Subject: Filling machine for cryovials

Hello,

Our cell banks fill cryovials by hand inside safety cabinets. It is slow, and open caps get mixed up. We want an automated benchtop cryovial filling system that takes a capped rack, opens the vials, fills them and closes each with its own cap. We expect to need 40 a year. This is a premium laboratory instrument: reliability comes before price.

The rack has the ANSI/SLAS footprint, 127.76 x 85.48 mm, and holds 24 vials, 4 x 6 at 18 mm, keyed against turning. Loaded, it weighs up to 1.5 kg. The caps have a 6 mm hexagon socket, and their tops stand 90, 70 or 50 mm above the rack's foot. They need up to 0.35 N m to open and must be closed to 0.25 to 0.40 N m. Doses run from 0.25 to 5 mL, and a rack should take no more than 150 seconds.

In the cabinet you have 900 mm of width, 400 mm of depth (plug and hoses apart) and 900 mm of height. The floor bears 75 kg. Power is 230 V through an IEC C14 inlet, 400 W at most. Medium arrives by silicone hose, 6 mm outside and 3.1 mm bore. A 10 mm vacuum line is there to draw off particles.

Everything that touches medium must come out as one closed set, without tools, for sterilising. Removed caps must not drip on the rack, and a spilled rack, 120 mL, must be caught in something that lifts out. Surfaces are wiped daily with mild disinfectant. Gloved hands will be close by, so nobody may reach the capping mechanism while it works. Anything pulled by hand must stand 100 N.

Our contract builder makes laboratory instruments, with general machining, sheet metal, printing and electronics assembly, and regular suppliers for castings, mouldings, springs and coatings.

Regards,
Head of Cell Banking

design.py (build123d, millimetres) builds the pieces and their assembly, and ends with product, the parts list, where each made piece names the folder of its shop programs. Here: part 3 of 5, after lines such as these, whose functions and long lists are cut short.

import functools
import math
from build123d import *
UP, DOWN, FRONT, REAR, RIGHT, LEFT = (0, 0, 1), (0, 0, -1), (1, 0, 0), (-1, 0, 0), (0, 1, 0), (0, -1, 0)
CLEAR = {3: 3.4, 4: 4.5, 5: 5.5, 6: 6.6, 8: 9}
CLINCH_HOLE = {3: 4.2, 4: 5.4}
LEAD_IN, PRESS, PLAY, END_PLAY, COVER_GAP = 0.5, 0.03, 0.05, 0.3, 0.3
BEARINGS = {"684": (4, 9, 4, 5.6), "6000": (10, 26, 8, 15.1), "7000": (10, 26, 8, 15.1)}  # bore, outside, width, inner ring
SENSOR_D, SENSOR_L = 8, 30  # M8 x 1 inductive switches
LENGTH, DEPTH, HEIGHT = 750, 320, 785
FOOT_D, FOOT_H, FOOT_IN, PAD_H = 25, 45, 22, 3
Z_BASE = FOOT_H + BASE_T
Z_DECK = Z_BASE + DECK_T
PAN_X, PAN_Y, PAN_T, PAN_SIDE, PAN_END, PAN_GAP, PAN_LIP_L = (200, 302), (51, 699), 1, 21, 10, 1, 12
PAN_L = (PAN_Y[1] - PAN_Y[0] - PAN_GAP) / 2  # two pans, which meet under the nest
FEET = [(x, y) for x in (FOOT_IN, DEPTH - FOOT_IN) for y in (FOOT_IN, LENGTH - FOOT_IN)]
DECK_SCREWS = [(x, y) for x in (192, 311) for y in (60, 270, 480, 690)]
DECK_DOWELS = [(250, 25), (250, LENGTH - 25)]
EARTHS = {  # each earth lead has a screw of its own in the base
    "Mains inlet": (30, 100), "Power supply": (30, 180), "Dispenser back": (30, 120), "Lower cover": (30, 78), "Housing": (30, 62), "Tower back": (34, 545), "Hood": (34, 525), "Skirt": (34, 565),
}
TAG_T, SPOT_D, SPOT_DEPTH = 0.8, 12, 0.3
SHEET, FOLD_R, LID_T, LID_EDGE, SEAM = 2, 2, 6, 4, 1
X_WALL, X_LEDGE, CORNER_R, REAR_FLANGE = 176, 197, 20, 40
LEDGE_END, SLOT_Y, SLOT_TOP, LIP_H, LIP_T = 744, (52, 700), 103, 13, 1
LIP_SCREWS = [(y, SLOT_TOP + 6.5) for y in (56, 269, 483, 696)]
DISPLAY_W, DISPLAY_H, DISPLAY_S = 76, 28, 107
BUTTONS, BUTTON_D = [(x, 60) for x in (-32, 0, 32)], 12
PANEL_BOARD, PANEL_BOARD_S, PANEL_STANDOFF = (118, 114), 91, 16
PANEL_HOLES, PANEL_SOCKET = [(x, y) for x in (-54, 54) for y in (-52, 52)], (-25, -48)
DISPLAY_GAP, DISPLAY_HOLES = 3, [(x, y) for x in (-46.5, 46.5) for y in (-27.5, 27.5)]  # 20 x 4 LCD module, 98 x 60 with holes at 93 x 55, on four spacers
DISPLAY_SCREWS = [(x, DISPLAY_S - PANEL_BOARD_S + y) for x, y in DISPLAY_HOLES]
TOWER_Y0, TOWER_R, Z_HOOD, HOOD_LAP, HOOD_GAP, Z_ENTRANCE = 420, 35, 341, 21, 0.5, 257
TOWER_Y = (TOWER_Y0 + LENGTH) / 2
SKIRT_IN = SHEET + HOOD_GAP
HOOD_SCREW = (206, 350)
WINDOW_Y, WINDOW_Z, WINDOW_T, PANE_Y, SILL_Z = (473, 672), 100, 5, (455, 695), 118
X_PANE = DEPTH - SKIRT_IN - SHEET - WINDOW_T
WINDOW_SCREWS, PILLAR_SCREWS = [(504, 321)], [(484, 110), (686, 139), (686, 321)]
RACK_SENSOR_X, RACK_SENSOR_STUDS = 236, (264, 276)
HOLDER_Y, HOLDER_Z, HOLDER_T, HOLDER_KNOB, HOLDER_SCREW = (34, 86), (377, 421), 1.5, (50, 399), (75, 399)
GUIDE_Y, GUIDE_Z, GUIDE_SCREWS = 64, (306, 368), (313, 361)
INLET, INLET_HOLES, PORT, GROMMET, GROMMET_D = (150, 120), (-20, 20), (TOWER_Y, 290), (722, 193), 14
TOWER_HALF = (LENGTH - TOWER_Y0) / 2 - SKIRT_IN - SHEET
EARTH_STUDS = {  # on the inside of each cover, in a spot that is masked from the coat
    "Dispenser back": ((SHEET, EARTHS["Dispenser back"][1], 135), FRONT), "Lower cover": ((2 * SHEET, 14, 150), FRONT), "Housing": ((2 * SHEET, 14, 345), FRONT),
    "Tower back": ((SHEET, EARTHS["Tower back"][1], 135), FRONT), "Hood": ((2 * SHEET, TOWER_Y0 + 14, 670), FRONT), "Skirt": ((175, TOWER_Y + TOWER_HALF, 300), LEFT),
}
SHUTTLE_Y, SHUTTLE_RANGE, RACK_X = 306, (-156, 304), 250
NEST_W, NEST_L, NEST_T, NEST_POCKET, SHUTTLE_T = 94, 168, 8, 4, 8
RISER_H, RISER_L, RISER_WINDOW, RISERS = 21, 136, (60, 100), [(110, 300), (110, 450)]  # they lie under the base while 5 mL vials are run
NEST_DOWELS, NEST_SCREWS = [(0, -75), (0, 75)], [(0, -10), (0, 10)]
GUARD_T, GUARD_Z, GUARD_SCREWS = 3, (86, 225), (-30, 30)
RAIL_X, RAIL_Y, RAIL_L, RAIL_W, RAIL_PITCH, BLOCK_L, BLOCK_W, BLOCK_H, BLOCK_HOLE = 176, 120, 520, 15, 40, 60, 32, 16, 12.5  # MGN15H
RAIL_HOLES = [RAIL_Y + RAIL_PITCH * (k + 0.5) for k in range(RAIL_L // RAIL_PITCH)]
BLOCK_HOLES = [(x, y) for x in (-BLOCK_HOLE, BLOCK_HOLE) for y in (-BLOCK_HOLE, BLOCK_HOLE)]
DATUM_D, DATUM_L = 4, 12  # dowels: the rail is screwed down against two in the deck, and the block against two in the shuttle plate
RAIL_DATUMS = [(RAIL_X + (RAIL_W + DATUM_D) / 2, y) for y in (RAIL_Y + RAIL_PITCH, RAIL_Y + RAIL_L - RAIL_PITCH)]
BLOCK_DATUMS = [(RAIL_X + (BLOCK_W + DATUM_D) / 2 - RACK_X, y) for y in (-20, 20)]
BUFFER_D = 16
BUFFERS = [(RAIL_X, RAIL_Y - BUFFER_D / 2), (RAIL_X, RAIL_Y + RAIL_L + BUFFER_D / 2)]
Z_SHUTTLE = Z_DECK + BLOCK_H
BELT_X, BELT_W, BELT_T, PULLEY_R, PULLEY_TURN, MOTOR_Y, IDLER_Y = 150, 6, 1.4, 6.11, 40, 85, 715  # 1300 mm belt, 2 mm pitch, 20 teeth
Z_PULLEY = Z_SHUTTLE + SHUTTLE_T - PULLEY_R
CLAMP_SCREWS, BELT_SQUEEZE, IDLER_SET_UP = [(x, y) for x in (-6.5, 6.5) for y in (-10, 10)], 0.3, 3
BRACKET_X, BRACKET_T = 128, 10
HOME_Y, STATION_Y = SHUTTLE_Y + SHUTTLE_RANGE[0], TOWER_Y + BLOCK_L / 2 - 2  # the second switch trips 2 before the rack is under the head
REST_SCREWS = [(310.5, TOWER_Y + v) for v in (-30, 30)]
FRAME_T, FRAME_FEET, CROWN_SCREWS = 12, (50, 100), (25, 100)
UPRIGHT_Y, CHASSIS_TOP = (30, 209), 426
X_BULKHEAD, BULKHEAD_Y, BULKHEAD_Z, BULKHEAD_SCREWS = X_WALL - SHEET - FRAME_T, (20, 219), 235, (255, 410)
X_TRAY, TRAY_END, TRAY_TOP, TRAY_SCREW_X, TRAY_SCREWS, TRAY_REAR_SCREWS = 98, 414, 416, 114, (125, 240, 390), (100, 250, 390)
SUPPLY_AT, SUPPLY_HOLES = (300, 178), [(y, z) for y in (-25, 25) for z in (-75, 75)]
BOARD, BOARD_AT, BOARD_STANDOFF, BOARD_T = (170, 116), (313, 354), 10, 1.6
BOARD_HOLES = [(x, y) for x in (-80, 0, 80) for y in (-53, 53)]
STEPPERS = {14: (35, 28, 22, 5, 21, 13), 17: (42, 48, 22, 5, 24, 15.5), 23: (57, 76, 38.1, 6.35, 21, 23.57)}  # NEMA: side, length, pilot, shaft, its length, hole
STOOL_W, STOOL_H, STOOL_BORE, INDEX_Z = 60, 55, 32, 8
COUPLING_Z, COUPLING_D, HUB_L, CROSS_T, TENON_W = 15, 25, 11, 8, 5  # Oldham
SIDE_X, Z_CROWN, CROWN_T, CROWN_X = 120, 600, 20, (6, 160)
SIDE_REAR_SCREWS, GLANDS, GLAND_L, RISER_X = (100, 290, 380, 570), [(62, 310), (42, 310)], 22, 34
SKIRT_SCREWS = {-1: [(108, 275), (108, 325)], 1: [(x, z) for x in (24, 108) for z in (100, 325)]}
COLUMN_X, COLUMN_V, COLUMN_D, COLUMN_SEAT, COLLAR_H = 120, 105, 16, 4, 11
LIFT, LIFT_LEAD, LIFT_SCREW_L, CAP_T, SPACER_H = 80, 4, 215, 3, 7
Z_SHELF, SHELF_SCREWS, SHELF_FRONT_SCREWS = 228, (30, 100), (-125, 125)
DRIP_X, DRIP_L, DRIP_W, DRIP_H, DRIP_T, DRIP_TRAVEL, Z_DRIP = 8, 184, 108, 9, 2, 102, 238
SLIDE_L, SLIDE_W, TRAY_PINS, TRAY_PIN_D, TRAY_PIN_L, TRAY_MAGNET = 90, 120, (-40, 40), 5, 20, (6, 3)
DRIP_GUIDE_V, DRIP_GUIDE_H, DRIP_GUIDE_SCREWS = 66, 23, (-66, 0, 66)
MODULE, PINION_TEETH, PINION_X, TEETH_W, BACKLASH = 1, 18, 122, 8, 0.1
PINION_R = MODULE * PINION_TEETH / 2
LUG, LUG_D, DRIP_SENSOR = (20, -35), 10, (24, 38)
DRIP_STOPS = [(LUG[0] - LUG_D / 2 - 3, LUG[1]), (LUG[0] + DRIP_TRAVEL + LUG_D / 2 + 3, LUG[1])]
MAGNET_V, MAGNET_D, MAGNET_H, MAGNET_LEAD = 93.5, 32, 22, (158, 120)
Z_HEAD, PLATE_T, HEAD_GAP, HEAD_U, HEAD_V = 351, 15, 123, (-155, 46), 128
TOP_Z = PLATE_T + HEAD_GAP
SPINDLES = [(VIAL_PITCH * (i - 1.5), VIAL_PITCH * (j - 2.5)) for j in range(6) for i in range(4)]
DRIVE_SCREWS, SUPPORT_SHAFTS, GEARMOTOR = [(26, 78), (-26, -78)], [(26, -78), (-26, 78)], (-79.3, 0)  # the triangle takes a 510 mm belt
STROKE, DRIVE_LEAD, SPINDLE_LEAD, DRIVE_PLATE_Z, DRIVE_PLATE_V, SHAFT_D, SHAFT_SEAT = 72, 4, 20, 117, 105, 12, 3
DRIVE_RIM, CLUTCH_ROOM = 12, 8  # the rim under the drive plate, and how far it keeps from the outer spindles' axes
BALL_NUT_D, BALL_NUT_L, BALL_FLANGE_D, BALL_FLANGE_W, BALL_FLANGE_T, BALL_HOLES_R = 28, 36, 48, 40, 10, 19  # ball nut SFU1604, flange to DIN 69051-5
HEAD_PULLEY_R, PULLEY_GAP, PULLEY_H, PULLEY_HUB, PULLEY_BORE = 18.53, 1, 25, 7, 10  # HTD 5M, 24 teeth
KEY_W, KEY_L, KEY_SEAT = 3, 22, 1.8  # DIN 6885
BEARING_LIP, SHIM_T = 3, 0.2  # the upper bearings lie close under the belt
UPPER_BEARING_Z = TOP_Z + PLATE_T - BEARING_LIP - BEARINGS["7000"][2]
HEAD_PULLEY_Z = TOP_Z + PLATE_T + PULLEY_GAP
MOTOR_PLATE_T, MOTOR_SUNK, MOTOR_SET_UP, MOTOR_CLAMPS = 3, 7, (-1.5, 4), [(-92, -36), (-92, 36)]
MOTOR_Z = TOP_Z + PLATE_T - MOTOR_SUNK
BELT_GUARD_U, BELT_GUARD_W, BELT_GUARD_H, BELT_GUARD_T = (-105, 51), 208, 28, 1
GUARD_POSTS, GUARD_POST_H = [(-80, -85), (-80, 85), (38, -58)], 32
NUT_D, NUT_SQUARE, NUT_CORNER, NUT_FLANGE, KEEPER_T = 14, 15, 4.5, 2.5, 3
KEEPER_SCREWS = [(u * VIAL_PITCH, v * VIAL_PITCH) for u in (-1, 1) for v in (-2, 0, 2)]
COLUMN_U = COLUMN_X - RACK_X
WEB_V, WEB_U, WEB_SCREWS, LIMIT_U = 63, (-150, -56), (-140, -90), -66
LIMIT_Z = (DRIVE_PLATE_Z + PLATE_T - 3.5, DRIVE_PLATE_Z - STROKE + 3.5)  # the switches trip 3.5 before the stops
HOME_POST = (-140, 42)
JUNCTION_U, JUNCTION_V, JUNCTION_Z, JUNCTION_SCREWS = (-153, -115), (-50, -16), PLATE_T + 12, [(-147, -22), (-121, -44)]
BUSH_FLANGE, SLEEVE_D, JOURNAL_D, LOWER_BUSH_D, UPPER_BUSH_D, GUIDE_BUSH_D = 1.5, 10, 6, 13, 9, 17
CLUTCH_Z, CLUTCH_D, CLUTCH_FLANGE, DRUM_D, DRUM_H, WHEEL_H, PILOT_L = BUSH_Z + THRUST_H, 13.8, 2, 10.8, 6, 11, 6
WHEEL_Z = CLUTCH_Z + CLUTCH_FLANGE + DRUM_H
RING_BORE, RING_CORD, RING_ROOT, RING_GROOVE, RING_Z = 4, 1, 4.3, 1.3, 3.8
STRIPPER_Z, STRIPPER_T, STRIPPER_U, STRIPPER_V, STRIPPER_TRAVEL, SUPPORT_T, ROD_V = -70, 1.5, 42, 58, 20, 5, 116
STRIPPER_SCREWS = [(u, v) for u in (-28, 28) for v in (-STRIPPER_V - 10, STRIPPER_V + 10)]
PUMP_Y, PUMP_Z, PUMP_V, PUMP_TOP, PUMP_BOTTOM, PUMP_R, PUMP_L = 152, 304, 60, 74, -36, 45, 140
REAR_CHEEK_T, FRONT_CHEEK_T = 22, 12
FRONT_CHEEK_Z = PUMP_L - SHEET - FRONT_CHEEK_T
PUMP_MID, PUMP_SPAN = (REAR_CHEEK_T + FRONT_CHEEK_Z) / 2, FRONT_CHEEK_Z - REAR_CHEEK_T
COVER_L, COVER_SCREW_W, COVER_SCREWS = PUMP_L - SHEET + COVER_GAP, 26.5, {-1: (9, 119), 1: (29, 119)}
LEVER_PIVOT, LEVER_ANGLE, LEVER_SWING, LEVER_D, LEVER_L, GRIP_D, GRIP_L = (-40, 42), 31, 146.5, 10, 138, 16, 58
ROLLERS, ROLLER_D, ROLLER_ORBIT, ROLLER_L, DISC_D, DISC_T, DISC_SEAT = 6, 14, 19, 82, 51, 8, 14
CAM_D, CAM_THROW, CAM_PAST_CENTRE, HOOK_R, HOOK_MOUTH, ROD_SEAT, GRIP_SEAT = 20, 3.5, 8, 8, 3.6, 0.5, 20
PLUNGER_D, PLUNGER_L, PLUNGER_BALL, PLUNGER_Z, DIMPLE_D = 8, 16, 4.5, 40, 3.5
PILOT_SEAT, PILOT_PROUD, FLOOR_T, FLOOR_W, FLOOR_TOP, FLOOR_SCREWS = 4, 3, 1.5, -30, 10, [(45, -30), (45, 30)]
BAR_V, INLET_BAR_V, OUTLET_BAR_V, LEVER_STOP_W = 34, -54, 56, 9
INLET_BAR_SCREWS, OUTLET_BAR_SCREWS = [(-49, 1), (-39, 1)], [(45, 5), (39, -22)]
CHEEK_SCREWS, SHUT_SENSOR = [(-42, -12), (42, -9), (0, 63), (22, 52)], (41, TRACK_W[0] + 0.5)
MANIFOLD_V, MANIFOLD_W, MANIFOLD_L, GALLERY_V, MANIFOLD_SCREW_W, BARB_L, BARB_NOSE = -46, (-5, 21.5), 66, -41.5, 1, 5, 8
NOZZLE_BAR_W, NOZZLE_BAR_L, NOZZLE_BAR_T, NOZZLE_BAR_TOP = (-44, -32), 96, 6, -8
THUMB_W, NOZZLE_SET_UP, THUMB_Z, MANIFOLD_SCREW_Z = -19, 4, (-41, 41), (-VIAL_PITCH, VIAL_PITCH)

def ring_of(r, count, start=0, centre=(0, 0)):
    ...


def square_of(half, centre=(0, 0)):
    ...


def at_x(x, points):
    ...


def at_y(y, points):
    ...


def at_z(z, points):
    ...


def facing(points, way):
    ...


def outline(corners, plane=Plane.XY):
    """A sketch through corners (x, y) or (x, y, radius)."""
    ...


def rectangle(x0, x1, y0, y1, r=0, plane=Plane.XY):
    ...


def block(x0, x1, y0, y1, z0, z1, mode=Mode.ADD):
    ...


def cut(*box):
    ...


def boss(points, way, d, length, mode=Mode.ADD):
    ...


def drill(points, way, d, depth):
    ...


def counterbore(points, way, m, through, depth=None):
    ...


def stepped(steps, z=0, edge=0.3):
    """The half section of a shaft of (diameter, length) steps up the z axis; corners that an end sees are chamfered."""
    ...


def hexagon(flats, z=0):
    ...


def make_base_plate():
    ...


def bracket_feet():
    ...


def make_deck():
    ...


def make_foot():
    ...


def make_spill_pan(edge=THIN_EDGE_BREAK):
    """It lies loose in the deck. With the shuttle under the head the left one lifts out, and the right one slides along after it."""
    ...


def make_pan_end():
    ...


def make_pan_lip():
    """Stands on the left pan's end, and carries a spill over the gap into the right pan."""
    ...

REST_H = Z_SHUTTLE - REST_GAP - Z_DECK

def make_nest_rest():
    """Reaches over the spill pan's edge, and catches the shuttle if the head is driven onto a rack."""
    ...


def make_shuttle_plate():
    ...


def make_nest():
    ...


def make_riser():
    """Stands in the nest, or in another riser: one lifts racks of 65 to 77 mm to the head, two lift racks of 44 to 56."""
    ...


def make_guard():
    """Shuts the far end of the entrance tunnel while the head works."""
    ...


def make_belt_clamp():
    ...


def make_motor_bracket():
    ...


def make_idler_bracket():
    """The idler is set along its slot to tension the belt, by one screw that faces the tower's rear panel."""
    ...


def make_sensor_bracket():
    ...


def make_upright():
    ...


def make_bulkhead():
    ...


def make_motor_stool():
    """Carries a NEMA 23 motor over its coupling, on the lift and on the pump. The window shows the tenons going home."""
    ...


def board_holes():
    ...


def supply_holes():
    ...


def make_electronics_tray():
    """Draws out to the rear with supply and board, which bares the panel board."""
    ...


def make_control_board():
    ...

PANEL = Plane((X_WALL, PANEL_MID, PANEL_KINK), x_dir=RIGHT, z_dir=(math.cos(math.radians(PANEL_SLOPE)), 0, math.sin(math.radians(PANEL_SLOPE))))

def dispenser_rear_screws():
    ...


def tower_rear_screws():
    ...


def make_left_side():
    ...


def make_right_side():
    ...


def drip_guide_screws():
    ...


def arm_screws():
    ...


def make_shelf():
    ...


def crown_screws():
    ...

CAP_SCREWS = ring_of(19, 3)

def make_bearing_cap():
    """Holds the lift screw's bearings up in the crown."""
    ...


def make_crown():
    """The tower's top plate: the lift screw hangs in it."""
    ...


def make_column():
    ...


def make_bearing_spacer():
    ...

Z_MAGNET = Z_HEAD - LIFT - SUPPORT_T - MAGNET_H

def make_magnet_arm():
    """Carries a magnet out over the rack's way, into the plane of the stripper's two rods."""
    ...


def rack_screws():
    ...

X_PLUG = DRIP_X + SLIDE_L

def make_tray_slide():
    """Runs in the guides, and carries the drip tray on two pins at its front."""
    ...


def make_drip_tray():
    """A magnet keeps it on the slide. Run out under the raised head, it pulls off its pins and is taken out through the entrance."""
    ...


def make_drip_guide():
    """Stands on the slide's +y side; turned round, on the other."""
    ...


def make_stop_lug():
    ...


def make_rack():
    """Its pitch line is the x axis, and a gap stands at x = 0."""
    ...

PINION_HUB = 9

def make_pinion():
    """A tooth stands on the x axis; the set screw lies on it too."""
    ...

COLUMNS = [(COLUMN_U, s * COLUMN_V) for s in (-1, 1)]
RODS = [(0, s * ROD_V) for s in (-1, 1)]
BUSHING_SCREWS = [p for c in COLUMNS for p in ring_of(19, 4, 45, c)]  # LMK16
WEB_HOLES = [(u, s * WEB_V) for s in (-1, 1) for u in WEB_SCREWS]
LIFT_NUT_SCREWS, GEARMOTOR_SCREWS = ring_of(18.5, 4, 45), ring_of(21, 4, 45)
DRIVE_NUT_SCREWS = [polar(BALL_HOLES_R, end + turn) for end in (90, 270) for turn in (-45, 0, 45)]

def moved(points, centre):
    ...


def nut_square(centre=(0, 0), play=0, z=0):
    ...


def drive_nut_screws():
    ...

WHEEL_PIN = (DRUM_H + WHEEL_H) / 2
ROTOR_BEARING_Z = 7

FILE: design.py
# Bought parts, modelled simply

@functools.cache
def make_screw(name):
    kind, size = name.split(" M")
    m, length = map(float, size.split("x"))
    with BuildPart() as p:
        if kind == "ISO4762":
            head = {3: 5.5, 4: 7, 5: 8.5, 6: 10, 8: 13}[m]
            revolve(stepped([(m, length), (head, m)], -length, 0.1 * m))
            extrude(hexagon({3: 2.5, 4: 3, 5: 4, 6: 5, 8: 6}[m], m), 0.55 * m, dir=DOWN, mode=Mode.SUBTRACT)
        elif kind == "ISO7380":
            r, high = 0.95 * m, 0.55 * m
            revolve(outline([(0, -length), (0.38 * m, -length), (m / 2, 0.12 * m - length), (m / 2, 0), (r, 0), (r, 0.15 * high), (0.72 * r, 0.72 * high), (0.41 * r, high), (0, high)], Plane.XZ))
            extrude(hexagon(0.62 * m, high), 0.3 * m, dir=DOWN, mode=Mode.SUBTRACT)
        elif kind == "ISO10642":
            revolve(outline([(0, -length), (m / 2, -length), (m / 2, -0.62 * m), (1.12 * m, 0), (0, 0)], Plane.XZ))
            extrude(hexagon(0.62 * m), 0.4 * m, dir=DOWN, mode=Mode.SUBTRACT)
        elif kind == "ISO4026":
            revolve(stepped([(m, length)], -length, 0.12 * m))
            extrude(hexagon(m / 2), 0.4 * length, dir=DOWN, mode=Mode.SUBTRACT)
        else:
            revolve(stepped([(m, length), (2 * m, 4), (4 * m, 3.5)], -length))
    return p.part


@functools.cache
def make_ring(outside, bore, length):
    with BuildPart() as p:
        boss([(0, 0, 0)], UP, outside, length)
        if bore:
            drill([(0, 0, 0)], UP, bore, length)
    return p.part


def make_inner_ring(name):
    bore, _, width, inner = BEARINGS[name]
    return make_ring(inner, bore, width)


def make_outer_ring(name):
    _, outside, width, inner = BEARINGS[name]
    return make_ring(outside, inner + 0.5, width)


def make_nut(m, flats, high):
    with BuildPart() as p:
        extrude(hexagon(flats), high, dir=UP)
        drill([(0, 0, 0)], UP, m, high)
    return p.part


def make_clinch_nut(m):
    outside, high = {3: (6.3, 1.5), 4: (7.9, 2)}[m]
    with BuildPart() as p:
        revolve(stepped([(CLINCH_HOLE[m], 0.9), (outside, high)], -0.9, 0))
        drill([(0, 0, -0.9)], UP, m, high + 0.9)
    return p.part


def make_nylon_nut(m, flats, high, overall):
    with BuildPart() as p:
        extrude(hexagon(flats), high, dir=UP)
        boss([(0, 0, 0)], UP, 0.9 * flats, overall)
        drill([(0, 0, 0)], UP, m, overall)
    return p.part


def make_gland():
    with BuildPart() as p:
        revolve(stepped([(12, 13.5), (16.7, GLAND_L - 5.5)], -8, 0.5))
        extrude(hexagon(15), 3.5, dir=UP)
        drill([(0, 0, -8)], UP, 6.5, GLAND_L + 8)
    return p.part


def make_dowel(d, length, edge=None):
    with BuildPart() as p:
        revolve(stepped([(d, length)], 0, edge or d / 10))
    return p.part


def make_ball(d):
    with BuildPart() as p:
        Sphere(d / 2)
    return p.part


def make_tip_ring():
    with BuildPart() as p:
        Torus((RING_BORE + RING_CORD) / 2, RING_CORD / 2)
    return p.part


def make_parallel_key(width, high, length):
    """It lies on z = 0, along x."""
    with BuildPart() as p:
        extrude(rectangle(-length / 2, length / 2, -width / 2, width / 2, width / 2), high, dir=UP)
    return p.part


def make_plunger():
    """Its nose is z = 0; the ball's spring is inside it."""
    with BuildPart() as p:
        revolve(stepped([(PLUNGER_D, PLUNGER_L)], 0, 0.8))
        drill([(0, 0, 0)], UP, PLUNGER_BALL + PLAY, PLUNGER_BALL)
        extrude(hexagon(4, PLUNGER_L), 3, dir=DOWN, mode=Mode.SUBTRACT)
    return p.part


def make_foot_pad():
    with BuildPart() as p:
        revolve(outline([(0, -PAD_H), (8.4, -PAD_H), (10, 0), (0, 0)], Plane.XZ))
    return p.part


def make_stepper(nema):
    """Its face is z = 0, and the shaft points to +z."""
    side, length, pilot, shaft, _, hole = STEPPERS[nema]
    with BuildPart() as p:
        extrude(rectangle(-side / 2, side / 2, -side / 2, side / 2, 4), length, dir=DOWN)
        boss([(0, 0, 0)], UP, pilot - PLAY, 1.6)
        drill([(0, 0, 1.6)], DOWN, shaft + 0.2, 21.6)
        if nema == 23:
            drill(at_z(0, square_of(hole)), DOWN, 5.2, 5)
            for x, y in square_of(hole + 1):
                cut(x - 6, x + 6, y - 6, y + 6, -length, -5)
        else:
            drill(at_z(0, square_of(hole)), DOWN, 3, 5)
    return p.part


def make_stepper_shaft(nema):
    shaft, length = STEPPERS[nema][3:5]
    with BuildPart() as p:
        revolve(stepped([(shaft, length + 19.9)], -19.9))
        if nema != 23:
            cut(shaft / 2 - 0.5, shaft, -shaft, shaft, 3, length)
    return p.part


def make_rail():
    with BuildPart() as p:
        block(-RAIL_W / 2, RAIL_W / 2, 0, RAIL_L, 0, 10)
        for x in (-7.5, 6.3):
            cut(x, x + 1.2, 0, RAIL_L, 6, 8.4)
        drill([(0, y - RAIL_Y, 10) for y in RAIL_HOLES], DOWN, 3.5, 10)
        drill([(0, y - RAIL_Y, 10) for y in RAIL_HOLES], DOWN, 6, 4.5)
    return p.part


def make_rail_block():
    with BuildPart() as p:
        block(-BLOCK_W / 2, BLOCK_W / 2, -BLOCK_L / 2, BLOCK_L / 2, 4, BLOCK_H)
        cut(-7.53, 7.53, -BLOCK_L / 2, BLOCK_L / 2, 4, 10.03)
        for x in (-7.6, 6.4):
            block(x, x + 1.2, -BLOCK_L / 2, BLOCK_L / 2, 6.03, 8.37)
        drill(at_z(BLOCK_H, BLOCK_HOLES), DOWN, 3, 5)
    return p.part


def make_buffer():
    with BuildPart() as p:
        boss([(0, 0, 0)], UP, BUFFER_D, 14)
        counterbore([(0, 0, 14)], DOWN, 4, 14, 6)
    return p.part


def make_shuttle_pulley():
    """The belt's middle is z = 0."""
    with BuildPart() as p:
        revolve(stepped([(16, 8), (2 * PULLEY_R, 7), (16, 1)], -11.5, 0))
        drill([(0, 0, -11.5)], UP, 5, 16)
        drill([(8, 0, -8)], REAR, 3, 8)
    return p.part


def make_idler_wheel():
    with BuildPart() as p:
        revolve(stepped([(16, 1), (2 * PULLEY_R, 7), (16, 1)], -4.5, 0))
        drill([(0, 0, -4.5)], UP, 8.05, 9)
    return p.part


IDLER_STAND = BELT_X - BRACKET_X - BRACKET_T


def make_idler_axle():
    with BuildPart() as p:
        revolve(stepped([(10, IDLER_STAND - 4.6), (8, 9.2), (10, 1.4)], -IDLER_STAND, 0))
        drill([(0, 0, -IDLER_STAND)], UP, 5, IDLER_STAND + 6)
    return p.part


def make_shuttle_belt():
    with BuildPart() as p:
        with BuildSketch():
            SlotCenterToCenter(IDLER_Y - MOTOR_Y, 2 * (PULLEY_R + BELT_T))
            SlotCenterToCenter(IDLER_Y - MOTOR_Y, 2 * PULLEY_R, mode=Mode.SUBTRACT)
        extrude(amount=BELT_W / 2, both=True)
    return p.part


KEY_FLOOR = PULLEY_BORE / 2 - KEY_SEAT


def make_head_pulley():
    """Teeth down, hub up; its set screw stands on the key."""
    with BuildPart() as p:
        revolve(stepped([(42, 1), (2 * HEAD_PULLEY_R, PULLEY_H - PULLEY_HUB - 2), (42, 1), (24, PULLEY_HUB)], 0, 0))
        drill([(0, 0, 0)], UP, PULLEY_BORE, PULLEY_H)
        cut(0, KEY_FLOOR + KEY_W + 0.2, -KEY_W / 2, KEY_W / 2, 0, PULLEY_H)
        drill([(12, 0, PULLEY_H - PULLEY_HUB / 2)], REAR, 4, 12 - KEY_FLOOR - KEY_W)
    return p.part


def key_seat(pulley):
    """For a pulley that stands at the given height."""
    middle = pulley + PULLEY_H / 2
    extrude(rectangle(-KEY_W / 2, KEY_W / 2, middle - KEY_L / 2, middle + KEY_L / 2, KEY_W / 2, Plane.YZ.offset(KEY_FLOOR)), KEY_SEAT, dir=FRONT, mode=Mode.SUBTRACT)


def make_head_belt():
    triangle = outline([*DRIVE_SCREWS, GEARMOTOR]).outer_wire()
    with BuildPart() as p:
        extrude(Face(triangle.offset_2d(HEAD_PULLEY_R + 2.2), [triangle.offset_2d(HEAD_PULLEY_R)]), 15, dir=UP)
    return p.part


def make_gearmotor():
    with BuildPart() as p:
        revolve(stepped([(40, 76), (52, 64), (32 - PLAY, 3)], -140, 0.5))
        drill([(0, 0, 3)], DOWN, PULLEY_BORE + 0.2, 23)
        drill(at_z(0, GEARMOTOR_SCREWS), DOWN, 4, 8)
    return p.part


def make_gearmotor_shaft():
    with BuildPart() as p:
        revolve(stepped([(PULLEY_BORE, HEAD_PULLEY_Z - MOTOR_Z + PULLEY_H + 19.9)], -19.9))
        key_seat(HEAD_PULLEY_Z - MOTOR_Z)
    return p.part


def make_drive_screw():
    """It stands on the inner ring of the lower bearing at z = 0. Its shoulders have DIN 509 undercuts"""
    width, shoulder, pulley = BEARINGS["7000"][2], UPPER_BEARING_Z - SHIM_T - PLATE_T, HEAD_PULLEY_Z - PLATE_T
    with BuildPart() as p:
        revolve(stepped([(PULLEY_BORE, width), (14, 3), (16, HEAD_GAP - 6), (14, shoulder - HEAD_GAP + 3), (PULLEY_BORE, pulley + PULLEY_H - shoulder)], -width, 0.5))
        key_seat(pulley)
    return p.part


def make_drive_nut():
    """A ball nut. Its flange hangs under z = 0."""
    with BuildPart() as p:
        extrude(rectangle(-BALL_FLANGE_W / 2, BALL_FLANGE_W / 2, -BALL_FLANGE_D, BALL_FLANGE_D), BALL_NUT_L, both=True)
        revolve(stepped([(BALL_FLANGE_D, BALL_FLANGE_T), (BALL_NUT_D - PLAY, BALL_NUT_L - BALL_FLANGE_T)], -BALL_FLANGE_T), mode=Mode.INTERSECT)
        drill([(0, 0, -BALL_FLANGE_T)], UP, 16 + PLAY, BALL_NUT_L)
        drill(at_z(0, DRIVE_NUT_SCREWS), DOWN, CLEAR[5], BALL_FLANGE_T)
    return p.part


def make_flanged_nut(thread, body, length, flange, holes):
    """The flange stands on z = 0."""
    with BuildPart() as p:
        revolve(stepped([(body - PLAY, length), (flange, 6)], -length))
        drill([(0, 0, -length)], UP, thread + PLAY, length + 6)
        drill(at_z(0, holes), UP, CLEAR[4], 6)
    return p.part

def make_spindle():
    """Its lower journal passes through the drive wheel into the clutch shaft."""
    thread = TOP_Z - BUSH_FLANGE - END_PLAY - WHEEL_Z - WHEEL_H
    with BuildPart() as p:
        revolve(stepped([(JOURNAL_D - PLAY, PILOT_L), (JOURNAL_D, WHEEL_H), (10, thread), (JOURNAL_D - PLAY, 14)], -PILOT_L, 1))
        drill([(-5, 0, WHEEL_PIN)], FRONT, 2, 10)
    return p.part


def make_spindle_nut():
    """The top of its flange is z = 0."""
    with BuildPart() as p:
        revolve(stepped([(NUT_D - 2 * PLAY, PLATE_T)], -PLATE_T, 0.8))
        extrude(nut_square(), NUT_FLANGE, dir=DOWN)
        drill([(0, 0, 0)], DOWN, 10 + PLAY, PLATE_T)
    return p.part


def make_lift_screw():
    with BuildPart() as p:
        revolve(stepped([(16, LIFT_SCREW_L - 4), (14, 4), (10, CROWN_T + COUPLING_Z), (8, HUB_L)], -LIFT_SCREW_L))
    return p.part


def make_coupling_hub(bore):
    """It is clamped to its shaft before the motor goes on; its tenon lies along x."""
    with BuildPart() as p:
        boss([(0, 0, 0)], UP, COUPLING_D, HUB_L + 2.8)
        for y in (TENON_W / 2, -TENON_W / 2 - COUPLING_D):
            cut(-COUPLING_D, COUPLING_D, y, y + COUPLING_D, HUB_L, HUB_L + 2.8)
        drill([(0, 0, 0)], UP, bore, HUB_L + 2.8)
    return p.part


def make_coupling_disc():
    with BuildPart() as p:
        boss([(0, 0, 0)], UP, COUPLING_D, CROSS_T)
        cut(-COUPLING_D, COUPLING_D, -TENON_W / 2, TENON_W / 2, 0, 3)
        cut(-TENON_W / 2, TENON_W / 2, -COUPLING_D, COUPLING_D, CROSS_T - 3, CROSS_T)
    return p.part


def make_ball_bushing():
    with BuildPart() as p:
        extrude(rectangle(-18.5, 18.5, -18.5, 18.5, 4), 6, dir=UP)
        revolve(stepped([(28 - PLAY / 2, 32)], -31))
        drill([(0, 0, -31)], UP, COLUMN_D + PLAY, 37)
        drill(at_z(0, ring_of(19, 4, 45)), UP, CLEAR[4], 6)
    return p.part


def make_magnet():
    with BuildPart() as p:
        revolve(stepped([(MAGNET_D, MAGNET_H)]))
        drill([(0, 0, 0)], UP, 4, 8)
    return p.part


def make_junction_box():
    with BuildPart() as p:
        extrude(rectangle(*JUNCTION_U, *JUNCTION_V, 3), 24, dir=UP)
        counterbore(at_z(24, JUNCTION_SCREWS), DOWN, 4, 24)
    return p.part


def make_grommet():
    with BuildPart() as p:
        revolve(stepped([(18, 2), (GROMMET_D, SHEET), (GROMMET_D + 1.6, 2)], -2, 0.6))
        drill([(0, 0, -2)], UP, 10, SHEET + 4)
    return p.part


def make_rack_sensor():
    with BuildPart() as p:
        extrude(rectangle(-10, 10, Z_ENTRANCE - 13, RACK_SENSOR_STUDS[1] + 5, 2, Plane.XZ), 10, dir=RIGHT)
        drill([(0, 0, z) for z in RACK_SENSOR_STUDS], RIGHT, 3.2, 10)
    return p.part


def make_supply():
    """It lies on z = 0; the terminals are at its +y end."""
    with BuildPart() as p:
        block(-57.5, 57.5, -107.5, 107.5, 0, 30)
        cut(-45, 45, 92, 107.5, 18, 30)
        drill(at_z(0, SUPPLY_HOLES), UP, 4, 5.5)
    return p.part


def make_mains_inlet():
    """IEC 60320 C14, with switch, fuse and filter."""
    with BuildPart() as p:
        extrude(rectangle(-25, 25, -28, 28, 4), 2.5, dir=UP)
        extrude(rectangle(-14, 14, -23.5, 23.5, 1), 45, dir=DOWN)
        extrude(outline([(-12, -20), (12, -20), (12, -9), (7, -4), (-7, -4), (-12, -9)], Plane.XY.offset(2.5)), 17, dir=DOWN, mode=Mode.SUBTRACT)
        block(-9, 9, 8, 20, 2.5, 4.5)
        drill([(x, 0, 0) for x in INLET_HOLES], UP, CLEAR[3], 2.5)
    return p.part


def make_display():
    """Screwed to the panel board at its corners."""
    with BuildPart() as p:
        block(-48.5, 48.5, -20, 20, DISPLAY_GAP + BOARD_T, PANEL_STANDOFF - SHEET - 0.3)
        block(-49, 49, -30, 30, DISPLAY_GAP, DISPLAY_GAP + BOARD_T)
        block(-41.5, -1, 26.2, 28.8, 0, DISPLAY_GAP)
        drill(at_z(DISPLAY_GAP, DISPLAY_HOLES), UP, 3.5, BOARD_T)
        extrude(rectangle(0.4 - DISPLAY_W / 2, DISPLAY_W / 2 - 0.4, 0.4 - DISPLAY_H / 2, DISPLAY_H / 2 - 0.4, 1.5, Plane.XY.offset(5)), PANEL_STANDOFF - 5.4, dir=UP)
    return p.part


def make_key():
    with BuildPart() as p:
        block(-6.2, 6.2, -6.2, 6.2, 0, 8)
        revolve(stepped([(BUTTON_D, PANEL_STANDOFF - 6)], 8, 0.8))
    return p.part


def make_panel_button(proud):
    with BuildPart() as p:
        revolve(stepped([(BUTTON_D, 18), (14, 1), (11, proud)], -18))
    return p.part


# Where the copies stand

HEAD = Pos(RACK_X, TOWER_Y, Z_HEAD)
TOWER = Pos(0, TOWER_Y, 0)
SHUTTLE = Pos(RACK_X, SHUTTLE_Y, Z_SHUTTLE)
PUMP = Plane((X_WALL, PUMP_Y, PUMP_Z), x_dir=RIGHT, z_dir=FRONT).location
PUMP_CENTRE = PUMP * Pos(0, 0, PUMP_MID)
CAM = PUMP_CENTRE * Pos(*LEVER_PIVOT) * Rot(0, 0, -LEVER_ANGLE)
LEVER = CAM * Pos(0, ROD_SEAT) * Rot(90, 0, 0)
PLUNGER = PUMP_CENTRE * Plane((LEVER_PIVOT[0] + CAM_D / 2 + 0.5, LEVER_PIVOT[1], PLUNGER_Z), z_dir=FRONT).location
DETENT = PLUNGER * Pos(0, 0, math.sqrt(PLUNGER_BALL ** 2 - DIMPLE_D ** 2) / 2 - 0.5 - PLAY / 2)
PUMP_STOOL = Plane((X_BULKHEAD, PUMP_Y, PUMP_Z), x_dir=LEFT, z_dir=REAR).location
LIFT_STOOL = TOWER * Pos(COLUMN_X, 0, Z_CROWN + CROWN_T) * Rot(0, 0, 90)
SHUTTLE_MOTOR = Plane((BRACKET_X, MOTOR_Y, Z_PULLEY), x_dir=UP, z_dir=FRONT).location
IDLER = Plane((BELT_X, IDLER_Y, Z_PULLEY), x_dir=UP, z_dir=FRONT).location
TRAY_MOTOR = TOWER * Pos(PINION_X, 0, Z_SHELF - FRAME_T) * Rot(0, 0, 90)
PINION = TRAY_MOTOR * Pos(0, 0, Z_DRIP - 1 - TEETH_W - Z_SHELF + FRAME_T)
BOARD_PLACE = Plane((X_TRAY + SHEET - BOARD_STANDOFF, *BOARD_AT), x_dir=LEFT, z_dir=REAR).location
PANEL_PLACE = PANEL.location * Pos(0, PANEL_BOARD_S, -PANEL_STANDOFF - BOARD_T)
FLIP = Rot(180, 0, 0)
ROLLER_AT = [PUMP_CENTRE * Pos(v, w) for v, w in ring_of(ROLLER_ORBIT, ROLLERS)]
HEAD_PULLEYS = [HEAD * Pos(u, v, HEAD_PULLEY_Z) for u, v in (*DRIVE_SCREWS, GEARMOTOR)]
INDEX = PUMP_STOOL * Pos(0, 0, INDEX_Z)
SHUTTLE_PULLEY = SHUTTLE_MOTOR * Pos(0, 0, BELT_X - BRACKET_X)


def places(points, way=UP, frame=Location()):
    return [frame * at for at in facing(points, way)]


def on_head(points, z, way=UP):
    return places(at_z(z, points), way, HEAD)


def on_sides(y, points, out=1):
    """On both sides of the tower, y from its middle; points maps each side to its x and z."""
    return [at for s in (-1, 1) for at in places(at_y(s * y, points[s]), (0, s * out, 0), TOWER)]


def both(points):
    return {-1: points, 1: points}


BELT_GUARD_Z = TOP_Z + PLATE_T + GUARD_POST_H + BELT_GUARD_T
SIDE_Y = [TOWER_Y + s * (TOWER_HALF - FRAME_T / 2) for s in (-1, 1)]
COLUMN_XY = [(COLUMN_X, TOWER_Y + s * COLUMN_V) for s in (-1, 1)]
X_SKIRT = DEPTH - SKIRT_IN
STOOLS = (LIFT_STOOL, PUMP_STOOL)
PAN_AT = [Pos(sum(PAN_X) / 2, y, Z_BASE) for y in (PAN_Y[0], PAN_Y[1] - PAN_L)]
CHEEK_FACES = ((REAR_CHEEK_T, UP), (FRONT_CHEEK_Z, DOWN))
BASE_EARTHS = places(at_z(Z_BASE - SPOT_DEPTH, EARTHS.values()))
COVER_EARTHS = [Plane(at, z_dir=inward).location for at, inward in EARTH_STUDS.values()]
BEARING_AT = {  # piece: size, places
    "Lift": ("6000", places([(COLUMN_X, TOWER_Y, Z_CROWN + z) for z in (0, BEARINGS["6000"][2])])),
    "Drive": ("7000", [at for z in (PLATE_T - BEARINGS["7000"][2], UPPER_BEARING_Z) for at in on_head(DRIVE_SCREWS, z)]),
    "Rotor": ("6000", [PUMP * Pos(0, 0, z) for z in (ROTOR_BEARING_Z, FRONT_CHEEK_Z)]),
    "Roller": ("684", [at * Pos(0, 0, z) for z in (-ROLLER_L / 2 - BEARINGS["684"][2], ROLLER_L / 2) for at in ROLLER_AT]),
}
SENSORS = {  # piece: its face, the way back along its body, and how far from the face its lock nut stands
    "Shuttle home": (places([(BELT_X - 11, HOME_Y, Z_SHUTTLE + SHUTTLE_T / 2)], REAR), BELT_X - 11 - BRACKET_X),
    "Tray home": (places(at_z(Z_DRIP - 1, [DRIP_SENSOR]), DOWN, TOWER), Z_DRIP - 1 - Z_SHELF + FRAME_T),
    "Lift home": (on_head([HOME_POST], Z_CROWN - 4 - Z_HEAD), CROWN_T + 4),
    "Plate limit": (places([(LIMIT_U, WEB_V - FRAME_T / 2 - 1, z) for z in LIMIT_Z], RIGHT, HEAD), FRAME_T + 1),
    "Pump index": (places([(0, -14, 0)], LEFT, INDEX), STOOL_W / 2 - 14),
    "Pump shut": (places(at_z(REAR_CHEEK_T - 0.7, [SHUT_SENSOR]), DOWN, PUMP), REAR_CHEEK_T - 0.7),
    "Shuttle station": (places([(BELT_X - 11, STATION_Y, Z_SHUTTLE + SHUTTLE_T / 2)], REAR), BELT_X - 11 - BRACKET_X),
}
SCREWS = {  # piece: standard, and the place of each head. Set screws and all screws on moving parts go in with thread locker
    "Deck screw": ("ISO4762 M4x20", places(at_z(FOOT_H + 5.5, DECK_SCREWS), DOWN)),
    "Upright screw": ("ISO4762 M5x25", places([(x, y, FOOT_H + 5.5) for y in UPRIGHT_Y for x in FRAME_FEET], DOWN)),
    "Side screw": ("ISO4762 M5x25", places([(x, y, FOOT_H + 5.5) for y in SIDE_Y for x in FRAME_FEET], DOWN)),
    "Bracket screw": ("ISO4762 M4x25", places(at_z(FOOT_H + 4.5, bracket_feet()), DOWN)),
    "Column foot screw": ("ISO4762 M8x20", places(at_z(FOOT_H + 8.5, COLUMN_XY), DOWN)),
    "Column top screw": ("ISO4762 M8x20", places(at_z(Z_CROWN + CROWN_T - 8.5, COLUMN_XY))),
    "Rest screw": ("ISO7380 M4x25", places(at_z(Z_DECK + REST_H, REST_SCREWS))),
    "Earth screw": ("ISO7380 M4x10", [at * Pos(0, 0, 2 * TAG_T) for at in BASE_EARTHS]),
    "Rail screw": ("ISO4762 M3x12", places([(RAIL_X, y, Z_DECK + 5.5) for y in RAIL_HOLES])),
    "Buffer screw": ("ISO4762 M4x16", places(at_z(Z_DECK + 8, BUFFERS))),
    "Block screw": ("ISO4762 M3x8", places(at_z(SHUTTLE_T - 3.5, moved(BLOCK_HOLES, (RAIL_X - RACK_X, 0))), UP, SHUTTLE)),
    "Clamp screw": ("ISO4762 M3x10", places(at_z(SHUTTLE_T + 4, moved(CLAMP_SCREWS, (BELT_X - RACK_X, 0))), UP, SHUTTLE)),
    "Nest screw": ("ISO10642 M4x10", places(at_z(SHUTTLE_T + NEST_T - NEST_POCKET, NEST_SCREWS), UP, SHUTTLE)),
    "Guard screw": ("ISO7380 M4x12", places([(x, -NEST_L / 2 - GUARD_T, SHUTTLE_T / 2) for x in GUARD_SCREWS], LEFT, SHUTTLE)),
    "Shuttle motor screw": ("ISO4762 M3x10", places(at_z(BRACKET_T - 3.5, square_of(STEPPERS[17][5])), UP, SHUTTLE_MOTOR)),
    "Shuttle pulley screw": ("ISO4026 M3x5", places([(7, 0, -8)], FRONT, SHUTTLE_PULLEY)),
    "Idler screw": ("ISO4762 M5x25", places([(BRACKET_X - 1, IDLER_Y, Z_PULLEY)], REAR)),
    "Bulkhead screw": ("ISO4762 M5x16", places([(X_WALL - SHEET - 5.5, y, z) for y in UPRIGHT_Y for z in BULKHEAD_SCREWS], FRONT)),
    "Tray screw": ("ISO4762 M4x16", places([(TRAY_SCREW_X, UPRIGHT_Y[1] - FRAME_T / 2, z) for z in TRAY_SCREWS], LEFT)),
    "Supply screw": ("ISO7380 M4x6", places(at_x(X_TRAY + SHEET, supply_holes()), FRONT)),
    "Board screw": ("ISO7380 M3x6", places(at_z(BOARD_T, BOARD_HOLES), UP, BOARD_PLACE)),
    "Panel screw": ("ISO7380 M3x6", places(at_z(0, PANEL_HOLES), DOWN, PANEL_PLACE)),
    "Display screw": ("ISO7380 M3x10", places(at_z(0, DISPLAY_SCREWS), DOWN, PANEL_PLACE)),
    "Shelf screw": ("ISO4762 M5x16", on_sides(TOWER_HALF - 5.5, both([(x, Z_SHELF - FRAME_T / 2) for x in SHELF_SCREWS]))),
    "Crown screw": ("ISO4762 M5x25", places(at_z(Z_CROWN + CROWN_T - 5.5, crown_screws()), UP, TOWER)),
    "Cap screw": ("ISO4762 M4x12", places(at_z(Z_CROWN - CAP_T, moved(CAP_SCREWS, (COLUMN_X, 0))), DOWN, TOWER)),
    "Lift motor screw": ("ISO4762 M5x70", places(at_z(STOOL_H + 5, square_of(STEPPERS[23][5])), UP, LIFT_STOOL)),
    "Pump motor screw": ("ISO4762 M5x70", places(at_z(STOOL_H + 5, square_of(STEPPERS[23][5])), UP, PUMP_STOOL)),
    "Tray motor screw": ("ISO4762 M3x12", places(at_z(FRAME_T - 3.5, square_of(STEPPERS[14][5])), UP, TRAY_MOTOR)),
    "Pinion screw": ("ISO4026 M3x5", places([(7, 0, -PINION_HUB / 2)], FRONT, PINION)),
    "Rack screw": ("ISO7380 M3x16", places(at_z(Z_DRIP + DRIP_H, [*rack_screws(), LUG]), UP, TOWER)),
    "Guide screw": ("ISO4762 M4x25", places(at_z(Z_SHELF + DRIP_GUIDE_H - 5, drip_guide_screws()), UP, TOWER)),
    "Arm screw": ("ISO4762 M5x20", places(at_z(Z_MAGNET - 5.5, arm_screws()), UP, TOWER)),
    "Magnet screw": ("ISO4762 M4x16", places([(RACK_X, s * MAGNET_V, Z_SHELF + 6) for s in (-1, 1)], DOWN, TOWER)),
    "Lower web screw": ("ISO4762 M5x20", on_head(WEB_HOLES, 5.5, DOWN)),
    "Upper web screw": ("ISO4762 M5x20", on_head(WEB_HOLES, TOP_Z + PLATE_T - 5.5)),
    "Lower shaft screw": ("ISO4762 M6x16", on_head(SUPPORT_SHAFTS, 6.5, DOWN)),
    "Upper shaft screw": ("ISO4762 M6x16", on_head(SUPPORT_SHAFTS, TOP_Z + PLATE_T - 6.5)),
    "Lower bushing screw": ("ISO4762 M4x16", on_head(BUSHING_SCREWS, PLATE_T + 6)),
    "Upper bushing screw": ("ISO4762 M4x16", on_head(BUSHING_SCREWS, TOP_Z + PLATE_T + 6)),
    "Lift nut screw": ("ISO4762 M4x16", on_head(moved(LIFT_NUT_SCREWS, (COLUMN_U, 0)), TOP_Z + PLATE_T + 6)),
    "Drive nut screw": ("ISO4762 M5x20", on_head(drive_nut_screws(), DRIVE_PLATE_Z - DRIVE_RIM - BALL_FLANGE_T, DOWN)),
    "Keeper screw": ("ISO7380 M4x12", on_head(KEEPER_SCREWS, DRIVE_PLATE_Z + PLATE_T + KEEPER_T)),
    "Gearmotor screw": ("ISO4762 M4x10", on_head(moved(GEARMOTOR_SCREWS, GEARMOTOR), MOTOR_Z + MOTOR_PLATE_T)),
    "Motor plate screw": ("ISO4762 M5x12", on_head(MOTOR_CLAMPS, MOTOR_Z + MOTOR_PLATE_T + 1)),
    "Junction screw": ("ISO4762 M4x30", on_head(JUNCTION_SCREWS, PLATE_T + 19.5)),
    "Belt guard screw": ("ISO4762 M4x40", on_head(GUARD_POSTS, BELT_GUARD_Z)),
    "Head pulley screw": ("ISO4026 M4x5", [at for pulley in HEAD_PULLEYS for at in places([(KEY_FLOOR + KEY_W + 5, 0, PULLEY_H - PULLEY_HUB / 2)], FRONT, pulley)]),
    "Rod screw": ("ISO7380 M5x12", on_head(RODS, -SUPPORT_T, DOWN)),
    "Stripper screw": ("ISO7380 M4x6", on_head(STRIPPER_SCREWS, -SUPPORT_T - STRIPPER_T, DOWN)),
    "Rear bar screw": ("ISO4762 M4x16", places(at_z(REAR_CHEEK_T - 7, INLET_BAR_SCREWS + OUTLET_BAR_SCREWS), DOWN, PUMP)),
    "Front bar screw": ("ISO4762 M4x16", places(at_z(FRONT_CHEEK_Z + 7, INLET_BAR_SCREWS + OUTLET_BAR_SCREWS), UP, PUMP)),
    "Rotor guard screw": ("ISO7380 M4x8", places([(v, FLOOR_W - FLOOR_T, z) for v, z in FLOOR_SCREWS], LEFT, PUMP_CENTRE)),
    "Cheek screw": ("ISO4762 M5x25", places(at_z(X_BULKHEAD - X_WALL, CHEEK_SCREWS), DOWN, PUMP)),
    "Index screw": ("ISO4026 M4x6", places([(11, 0, 0)], FRONT, INDEX)),
    "Thumb screw": ("DIN464 M4x16", places([(OUTLET_BAR_V + NOZZLE_BAR_T, THUMB_W, z) for z in THUMB_Z], FRONT, PUMP_CENTRE) + places([(INLET_BAR_V, MANIFOLD_SCREW_W, z) for z in MANIFOLD_SCREW_Z], REAR, PUMP_CENTRE)),
    "Pump cover screw": ("ISO7380 M3x8", [at for s in (-1, 1) for at in places([(s * PUMP_V, COVER_SCREW_W, z) for z in COVER_SCREWS[s]], (s, 0, 0), PUMP)]),
    "Holder screw": ("ISO7380 M3x10", places(at_x(X_WALL + HOLDER_T, [HOLDER_SCREW]), FRONT)),
    "Tube guide screw": ("ISO4762 M3x16", places([(X_WALL + 6.5, GUIDE_Y, z) for z in GUIDE_SCREWS], FRONT)),
    "Lip screw": ("ISO7380 M3x6", places(at_x(X_LEDGE + LIP_T, LIP_SCREWS), FRONT)),
    "Wall screw": ("ISO7380 M3x8", places([(X_WALL, TOWER_Y + v, Z_SHELF - FRAME_T / 2) for v in SHELF_FRONT_SCREWS], FRONT)),
    "Skirt screw": ("ISO7380 M4x10", on_sides(TOWER_HALF + SHEET, SKIRT_SCREWS)),
    "Hood screw": ("ISO7380 M4x8", on_sides((LENGTH - TOWER_Y0) / 2, both([HOOD_SCREW]))),
    "Window screw": ("ISO7380 M4x10", places(at_x(X_PANE + WINDOW_T, WINDOW_SCREWS), FRONT)),
    "Pillar screw": ("ISO7380 M4x12", places(at_x(X_SKIRT, PILLAR_SCREWS), FRONT)),
    "Inlet screw": ("ISO7380 M3x8", places([(-2.5, INLET[0] + y, INLET[1]) for y in INLET_HOLES], REAR)),
    "Back screw": ("ISO7380 M4x12", places(at_x(0, dispenser_rear_screws() + tower_rear_screws()), REAR)),
}


def screws(name):
    standard, heads = SCREWS[name]
    return [at * make_screw(standard) for at in heads]


def sensors(name):
    return [at * make_ring(SENSOR_D, 0, SENSOR_L) for at in SENSORS[name][0]]


def rings(name, make):
    size, seats = BEARING_AT[name]
    return [at * make(size) for at in seats]


def each(piece, locations):
    return [at * piece for at in locations]


def spindle_places(z):
    return [HEAD * Pos(u, v, z) for u, v in SPINDLES]


def cross_pins(z, length):
    return places([(u - length / 2, v, z) for u, v in SPINDLES], FRONT, HEAD)


if __name__ == "__main__":
    stool_top = Pos(0, 0, STOOL_H) * FLIP
    assembly = Compound(children=[
        Pos(0, 0, FOOT_H) * make_base_plate(),  # Base plate-1
        Pos(0, 0, Z_BASE) * make_deck(),  # Deck-1
        *each(make_dowel(6, 16), places(at_z(Z_BASE - 11, DECK_DOWELS))),  # Deck dowel
        *each(make_foot(), places(at_z(FOOT_H, FEET))),  # Foot
        *each(make_foot_pad(), places(at_z(PAD_H, FEET))),  # Foot pad
        *each(make_spill_pan(), PAN_AT),  # Spill pan
        *each(make_pan_end(), [at * Pos(0, y) for at in PAN_AT for y in (0, PAN_L - PAN_T)]),  # Pan end
        PAN_AT[0] * Pos(0, PAN_L - PAN_T, PAN_END) * make_pan_lip(),  # Pan lip-1
        Pos(0, TOWER_Y, Z_DECK) * make_nest_rest(),  # Nest rest-1
        *each(make_ring(8, 4.3, TAG_T), COVER_EARTHS + BASE_EARTHS),  # Lock washer
        *each(make_ring(10, 4.3, TAG_T), [at * Pos(0, 0, TAG_T) for at in COVER_EARTHS + BASE_EARTHS]),  # Earth terminal
        *each(make_ring(4, 0, 10), [at * Pos(0, 0, -SHEET) for at in COVER_EARTHS]),  # Earth stud
        *each(make_nut(4, 7, 3.2), [at * Pos(0, 0, 2 * TAG_T) for at in COVER_EARTHS]),  # Earth nut
        Pos(RAIL_X, RAIL_Y, Z_DECK) * make_rail(),  # Rail-1
        Pos(RAIL_X, SHUTTLE_Y, Z_DECK) * make_rail_block(),  # Rail block-1
        *each(make_dowel(DATUM_D, DATUM_L), places(at_z(Z_DECK + 3, RAIL_DATUMS), DOWN) + places(at_z(SHUTTLE_T - DATUM_L, BLOCK_DATUMS), UP, SHUTTLE)),  # Datum dowel
        *each(make_buffer(), places(at_z(Z_DECK, BUFFERS))),  # Buffer
        SHUTTLE * make_shuttle_plate(),  # Shuttle plate-1
        SHUTTLE * Pos(0, 0, SHUTTLE_T) * make_nest(),  # Nest-1
        *each(make_dowel(5, 14), places(at_z(1, NEST_DOWELS), UP, SHUTTLE)),  # Nest dowel
        *each(make_riser(), [Pos(x, y) for x, y in RISERS]),  # Riser
        SHUTTLE * Pos(0, -NEST_L / 2) * make_guard(),  # Guard-1
        SHUTTLE * Pos(BELT_X - RACK_X, 0, SHUTTLE_T) * make_belt_clamp(),  # Belt clamp-1
        Pos(BRACKET_X, MOTOR_Y, Z_BASE) * make_motor_bracket(),  # Motor bracket-1
        Pos(BRACKET_X, IDLER_Y, Z_BASE) * make_idler_bracket(),  # Idler bracket-1
        *each(make_sensor_bracket(), [Pos(BRACKET_X, y, Z_BASE) for y in (HOME_Y, STATION_Y)]),  # Sensor bracket
        SHUTTLE_MOTOR * make_stepper(17),  # Shuttle motor-1
        SHUTTLE_MOTOR * make_stepper_shaft(17),  # Shuttle motor shaft-1
        SHUTTLE_PULLEY * make_shuttle_pulley(),  # Shuttle pulley-1
        IDLER * make_idler_axle(),  # Idler axle-1
        IDLER * make_idler_wheel(),  # Idler wheel-1
        *each(make_ring(10, 5.3, 1), places([(BRACKET_X, IDLER_Y, Z_PULLEY)], REAR) + on_head(MOTOR_CLAMPS, MOTOR_Z + MOTOR_PLATE_T)),  # Washer
        Plane((BELT_X, (MOTOR_Y + IDLER_Y) / 2, Z_PULLEY), x_dir=RIGHT, z_dir=FRONT).location * make_shuttle_belt(),  # Shuttle belt-1
        *each(make_upright(), [Pos(0, y, Z_BASE) for y in UPRIGHT_Y]),  # Upright
        Pos(X_BULKHEAD, 0, 0) * make_bulkhead(),  # Bulkhead-1
        Location() * make_electronics_tray(),  # Electronics tray-1

        Plane((X_TRAY, *SUPPLY_AT), x_dir=LEFT, z_dir=REAR).location * make_supply(),  # Power supply-1
        BOARD_PLACE * make_control_board(),  # Control board-1
        *each(make_ring(CLINCH_HOLE[3], 3, BOARD_STANDOFF), places(at_x(X_TRAY + SHEET, board_holes()), REAR)),  # Board standoff
        *each(make_clinch_nut(4), places([(2 * SHEET, TRAY_END - 15, z) for z in TRAY_REAR_SCREWS], FRONT) + places([(TRAY_SCREW_X, UPRIGHT_Y[1] + FRAME_T / 2 + SHEET, z) for z in TRAY_SCREWS], RIGHT)),  # Tray nut
        Pos(0, SIDE_Y[0], Z_BASE) * make_left_side(),  # Left side-1
        Pos(0, SIDE_Y[1], Z_BASE) * make_right_side(),  # Right side-1
        *each(make_gland(), places(at_y(SIDE_Y[0] + FRAME_T / 2, GLANDS), RIGHT)),  # Gland
        TOWER * Pos(0, 0, Z_SHELF - FRAME_T) * make_shelf(),  # Shelf-1
        TOWER * Pos(0, 0, Z_CROWN) * make_crown(),  # Crown-1
        *each(make_column(), places(at_z(Z_BASE - COLUMN_SEAT, COLUMN_XY))),  # Column
        *each(make_ring(28, COLUMN_D, COLLAR_H), on_head(COLUMNS, PLATE_T - 31 - LIFT - COLLAR_H) + on_head(COLUMNS, TOP_Z + PLATE_T + 6)),  # Stop collar
        TOWER * Pos(COLUMN_X, 0, Z_CROWN) * make_lift_screw(),  # Lift screw-1
        HEAD * Pos(COLUMN_U, 0, TOP_Z + PLATE_T) * make_flanged_nut(16, 28, 24, 46, LIFT_NUT_SCREWS),  # Lift nut-1
        *rings("Lift", make_outer_ring),  # Lift outer ring
        *rings("Lift", make_inner_ring),  # Lift inner ring
        TOWER * Pos(COLUMN_X, 0, Z_CROWN - CAP_T) * make_bearing_cap(),  # Bearing cap-1
        LIFT_STOOL * Pos(0, 0, 3 - SPACER_H) * make_bearing_spacer(),  # Bearing spacer-1
        LIFT_STOOL * Pos(0, 0, 3) * make_nylon_nut(10, 16, 8.4, 11.4),  # Lift lock nut-1
        *each(make_motor_stool(), STOOLS),  # Motor stool
        *each(make_coupling_hub(8), [at * Pos(0, 0, COUPLING_Z) for at in STOOLS]),  # Coupling
        *each(make_coupling_disc(), [at * Pos(0, 0, COUPLING_Z + HUB_L) for at in STOOLS]),  # Coupling disc
        *each(make_coupling_hub(STEPPERS[23][3]), [at * Pos(0, 0, COUPLING_Z + 2 * HUB_L + CROSS_T) * Rot(180, 0, 90) for at in STOOLS]),  # Motor hub
        *each(make_stepper(23), [at * stool_top for at in STOOLS]),  # Large motor
        *each(make_stepper_shaft(23), [at * stool_top for at in STOOLS]),  # Large motor shaft
        TOWER * Pos(0, 0, Z_DRIP) * make_tray_slide(),  # Tray slide-1
        TOWER * Pos(X_PLUG, 0, Z_DRIP) * make_drip_tray(),  # Drip tray-1
        *each(make_dowel(TRAY_PIN_D, TRAY_PIN_L), places([(X_PLUG - TRAY_PIN_L / 2, v, Z_DRIP + DRIP_H / 2) for v in TRAY_PINS], FRONT, TOWER)),  # Tray pin
        *each(make_dowel(*TRAY_MAGNET, 0.15), [at for way in (REAR, FRONT) for at in places([(X_PLUG, 0, Z_DRIP + DRIP_H / 2)], way, TOWER)]),  # Tray magnet
        *each(make_drip_guide(), [TOWER * Pos(DRIP_X + DRIP_L / 2, s * DRIP_GUIDE_V, Z_SHELF) * Rot(0, 0, 90 - 90 * s) for s in (-1, 1)]),  # Drip guide
        TOWER * Pos(PINION_X, PINION_R, Z_DRIP) * make_rack(),  # Rack-1
        TOWER * Pos(*LUG, Z_DRIP) * make_stop_lug(),  # Stop lug-1
        *each(make_dowel(6, 16), places(at_z(Z_SHELF - 8, DRIP_STOPS), UP, TOWER)),  # Stop dowel
        PINION * make_pinion(),  # Pinion-1
        TRAY_MOTOR * make_stepper(14),  # Tray motor-1
        TRAY_MOTOR * make_stepper_shaft(14),  # Tray motor shaft-1
        *each(make_magnet_arm(), [TOWER * Pos(0, s * MAGNET_V, Z_SHELF) for s in (-1, 1)]),  # Magnet arm
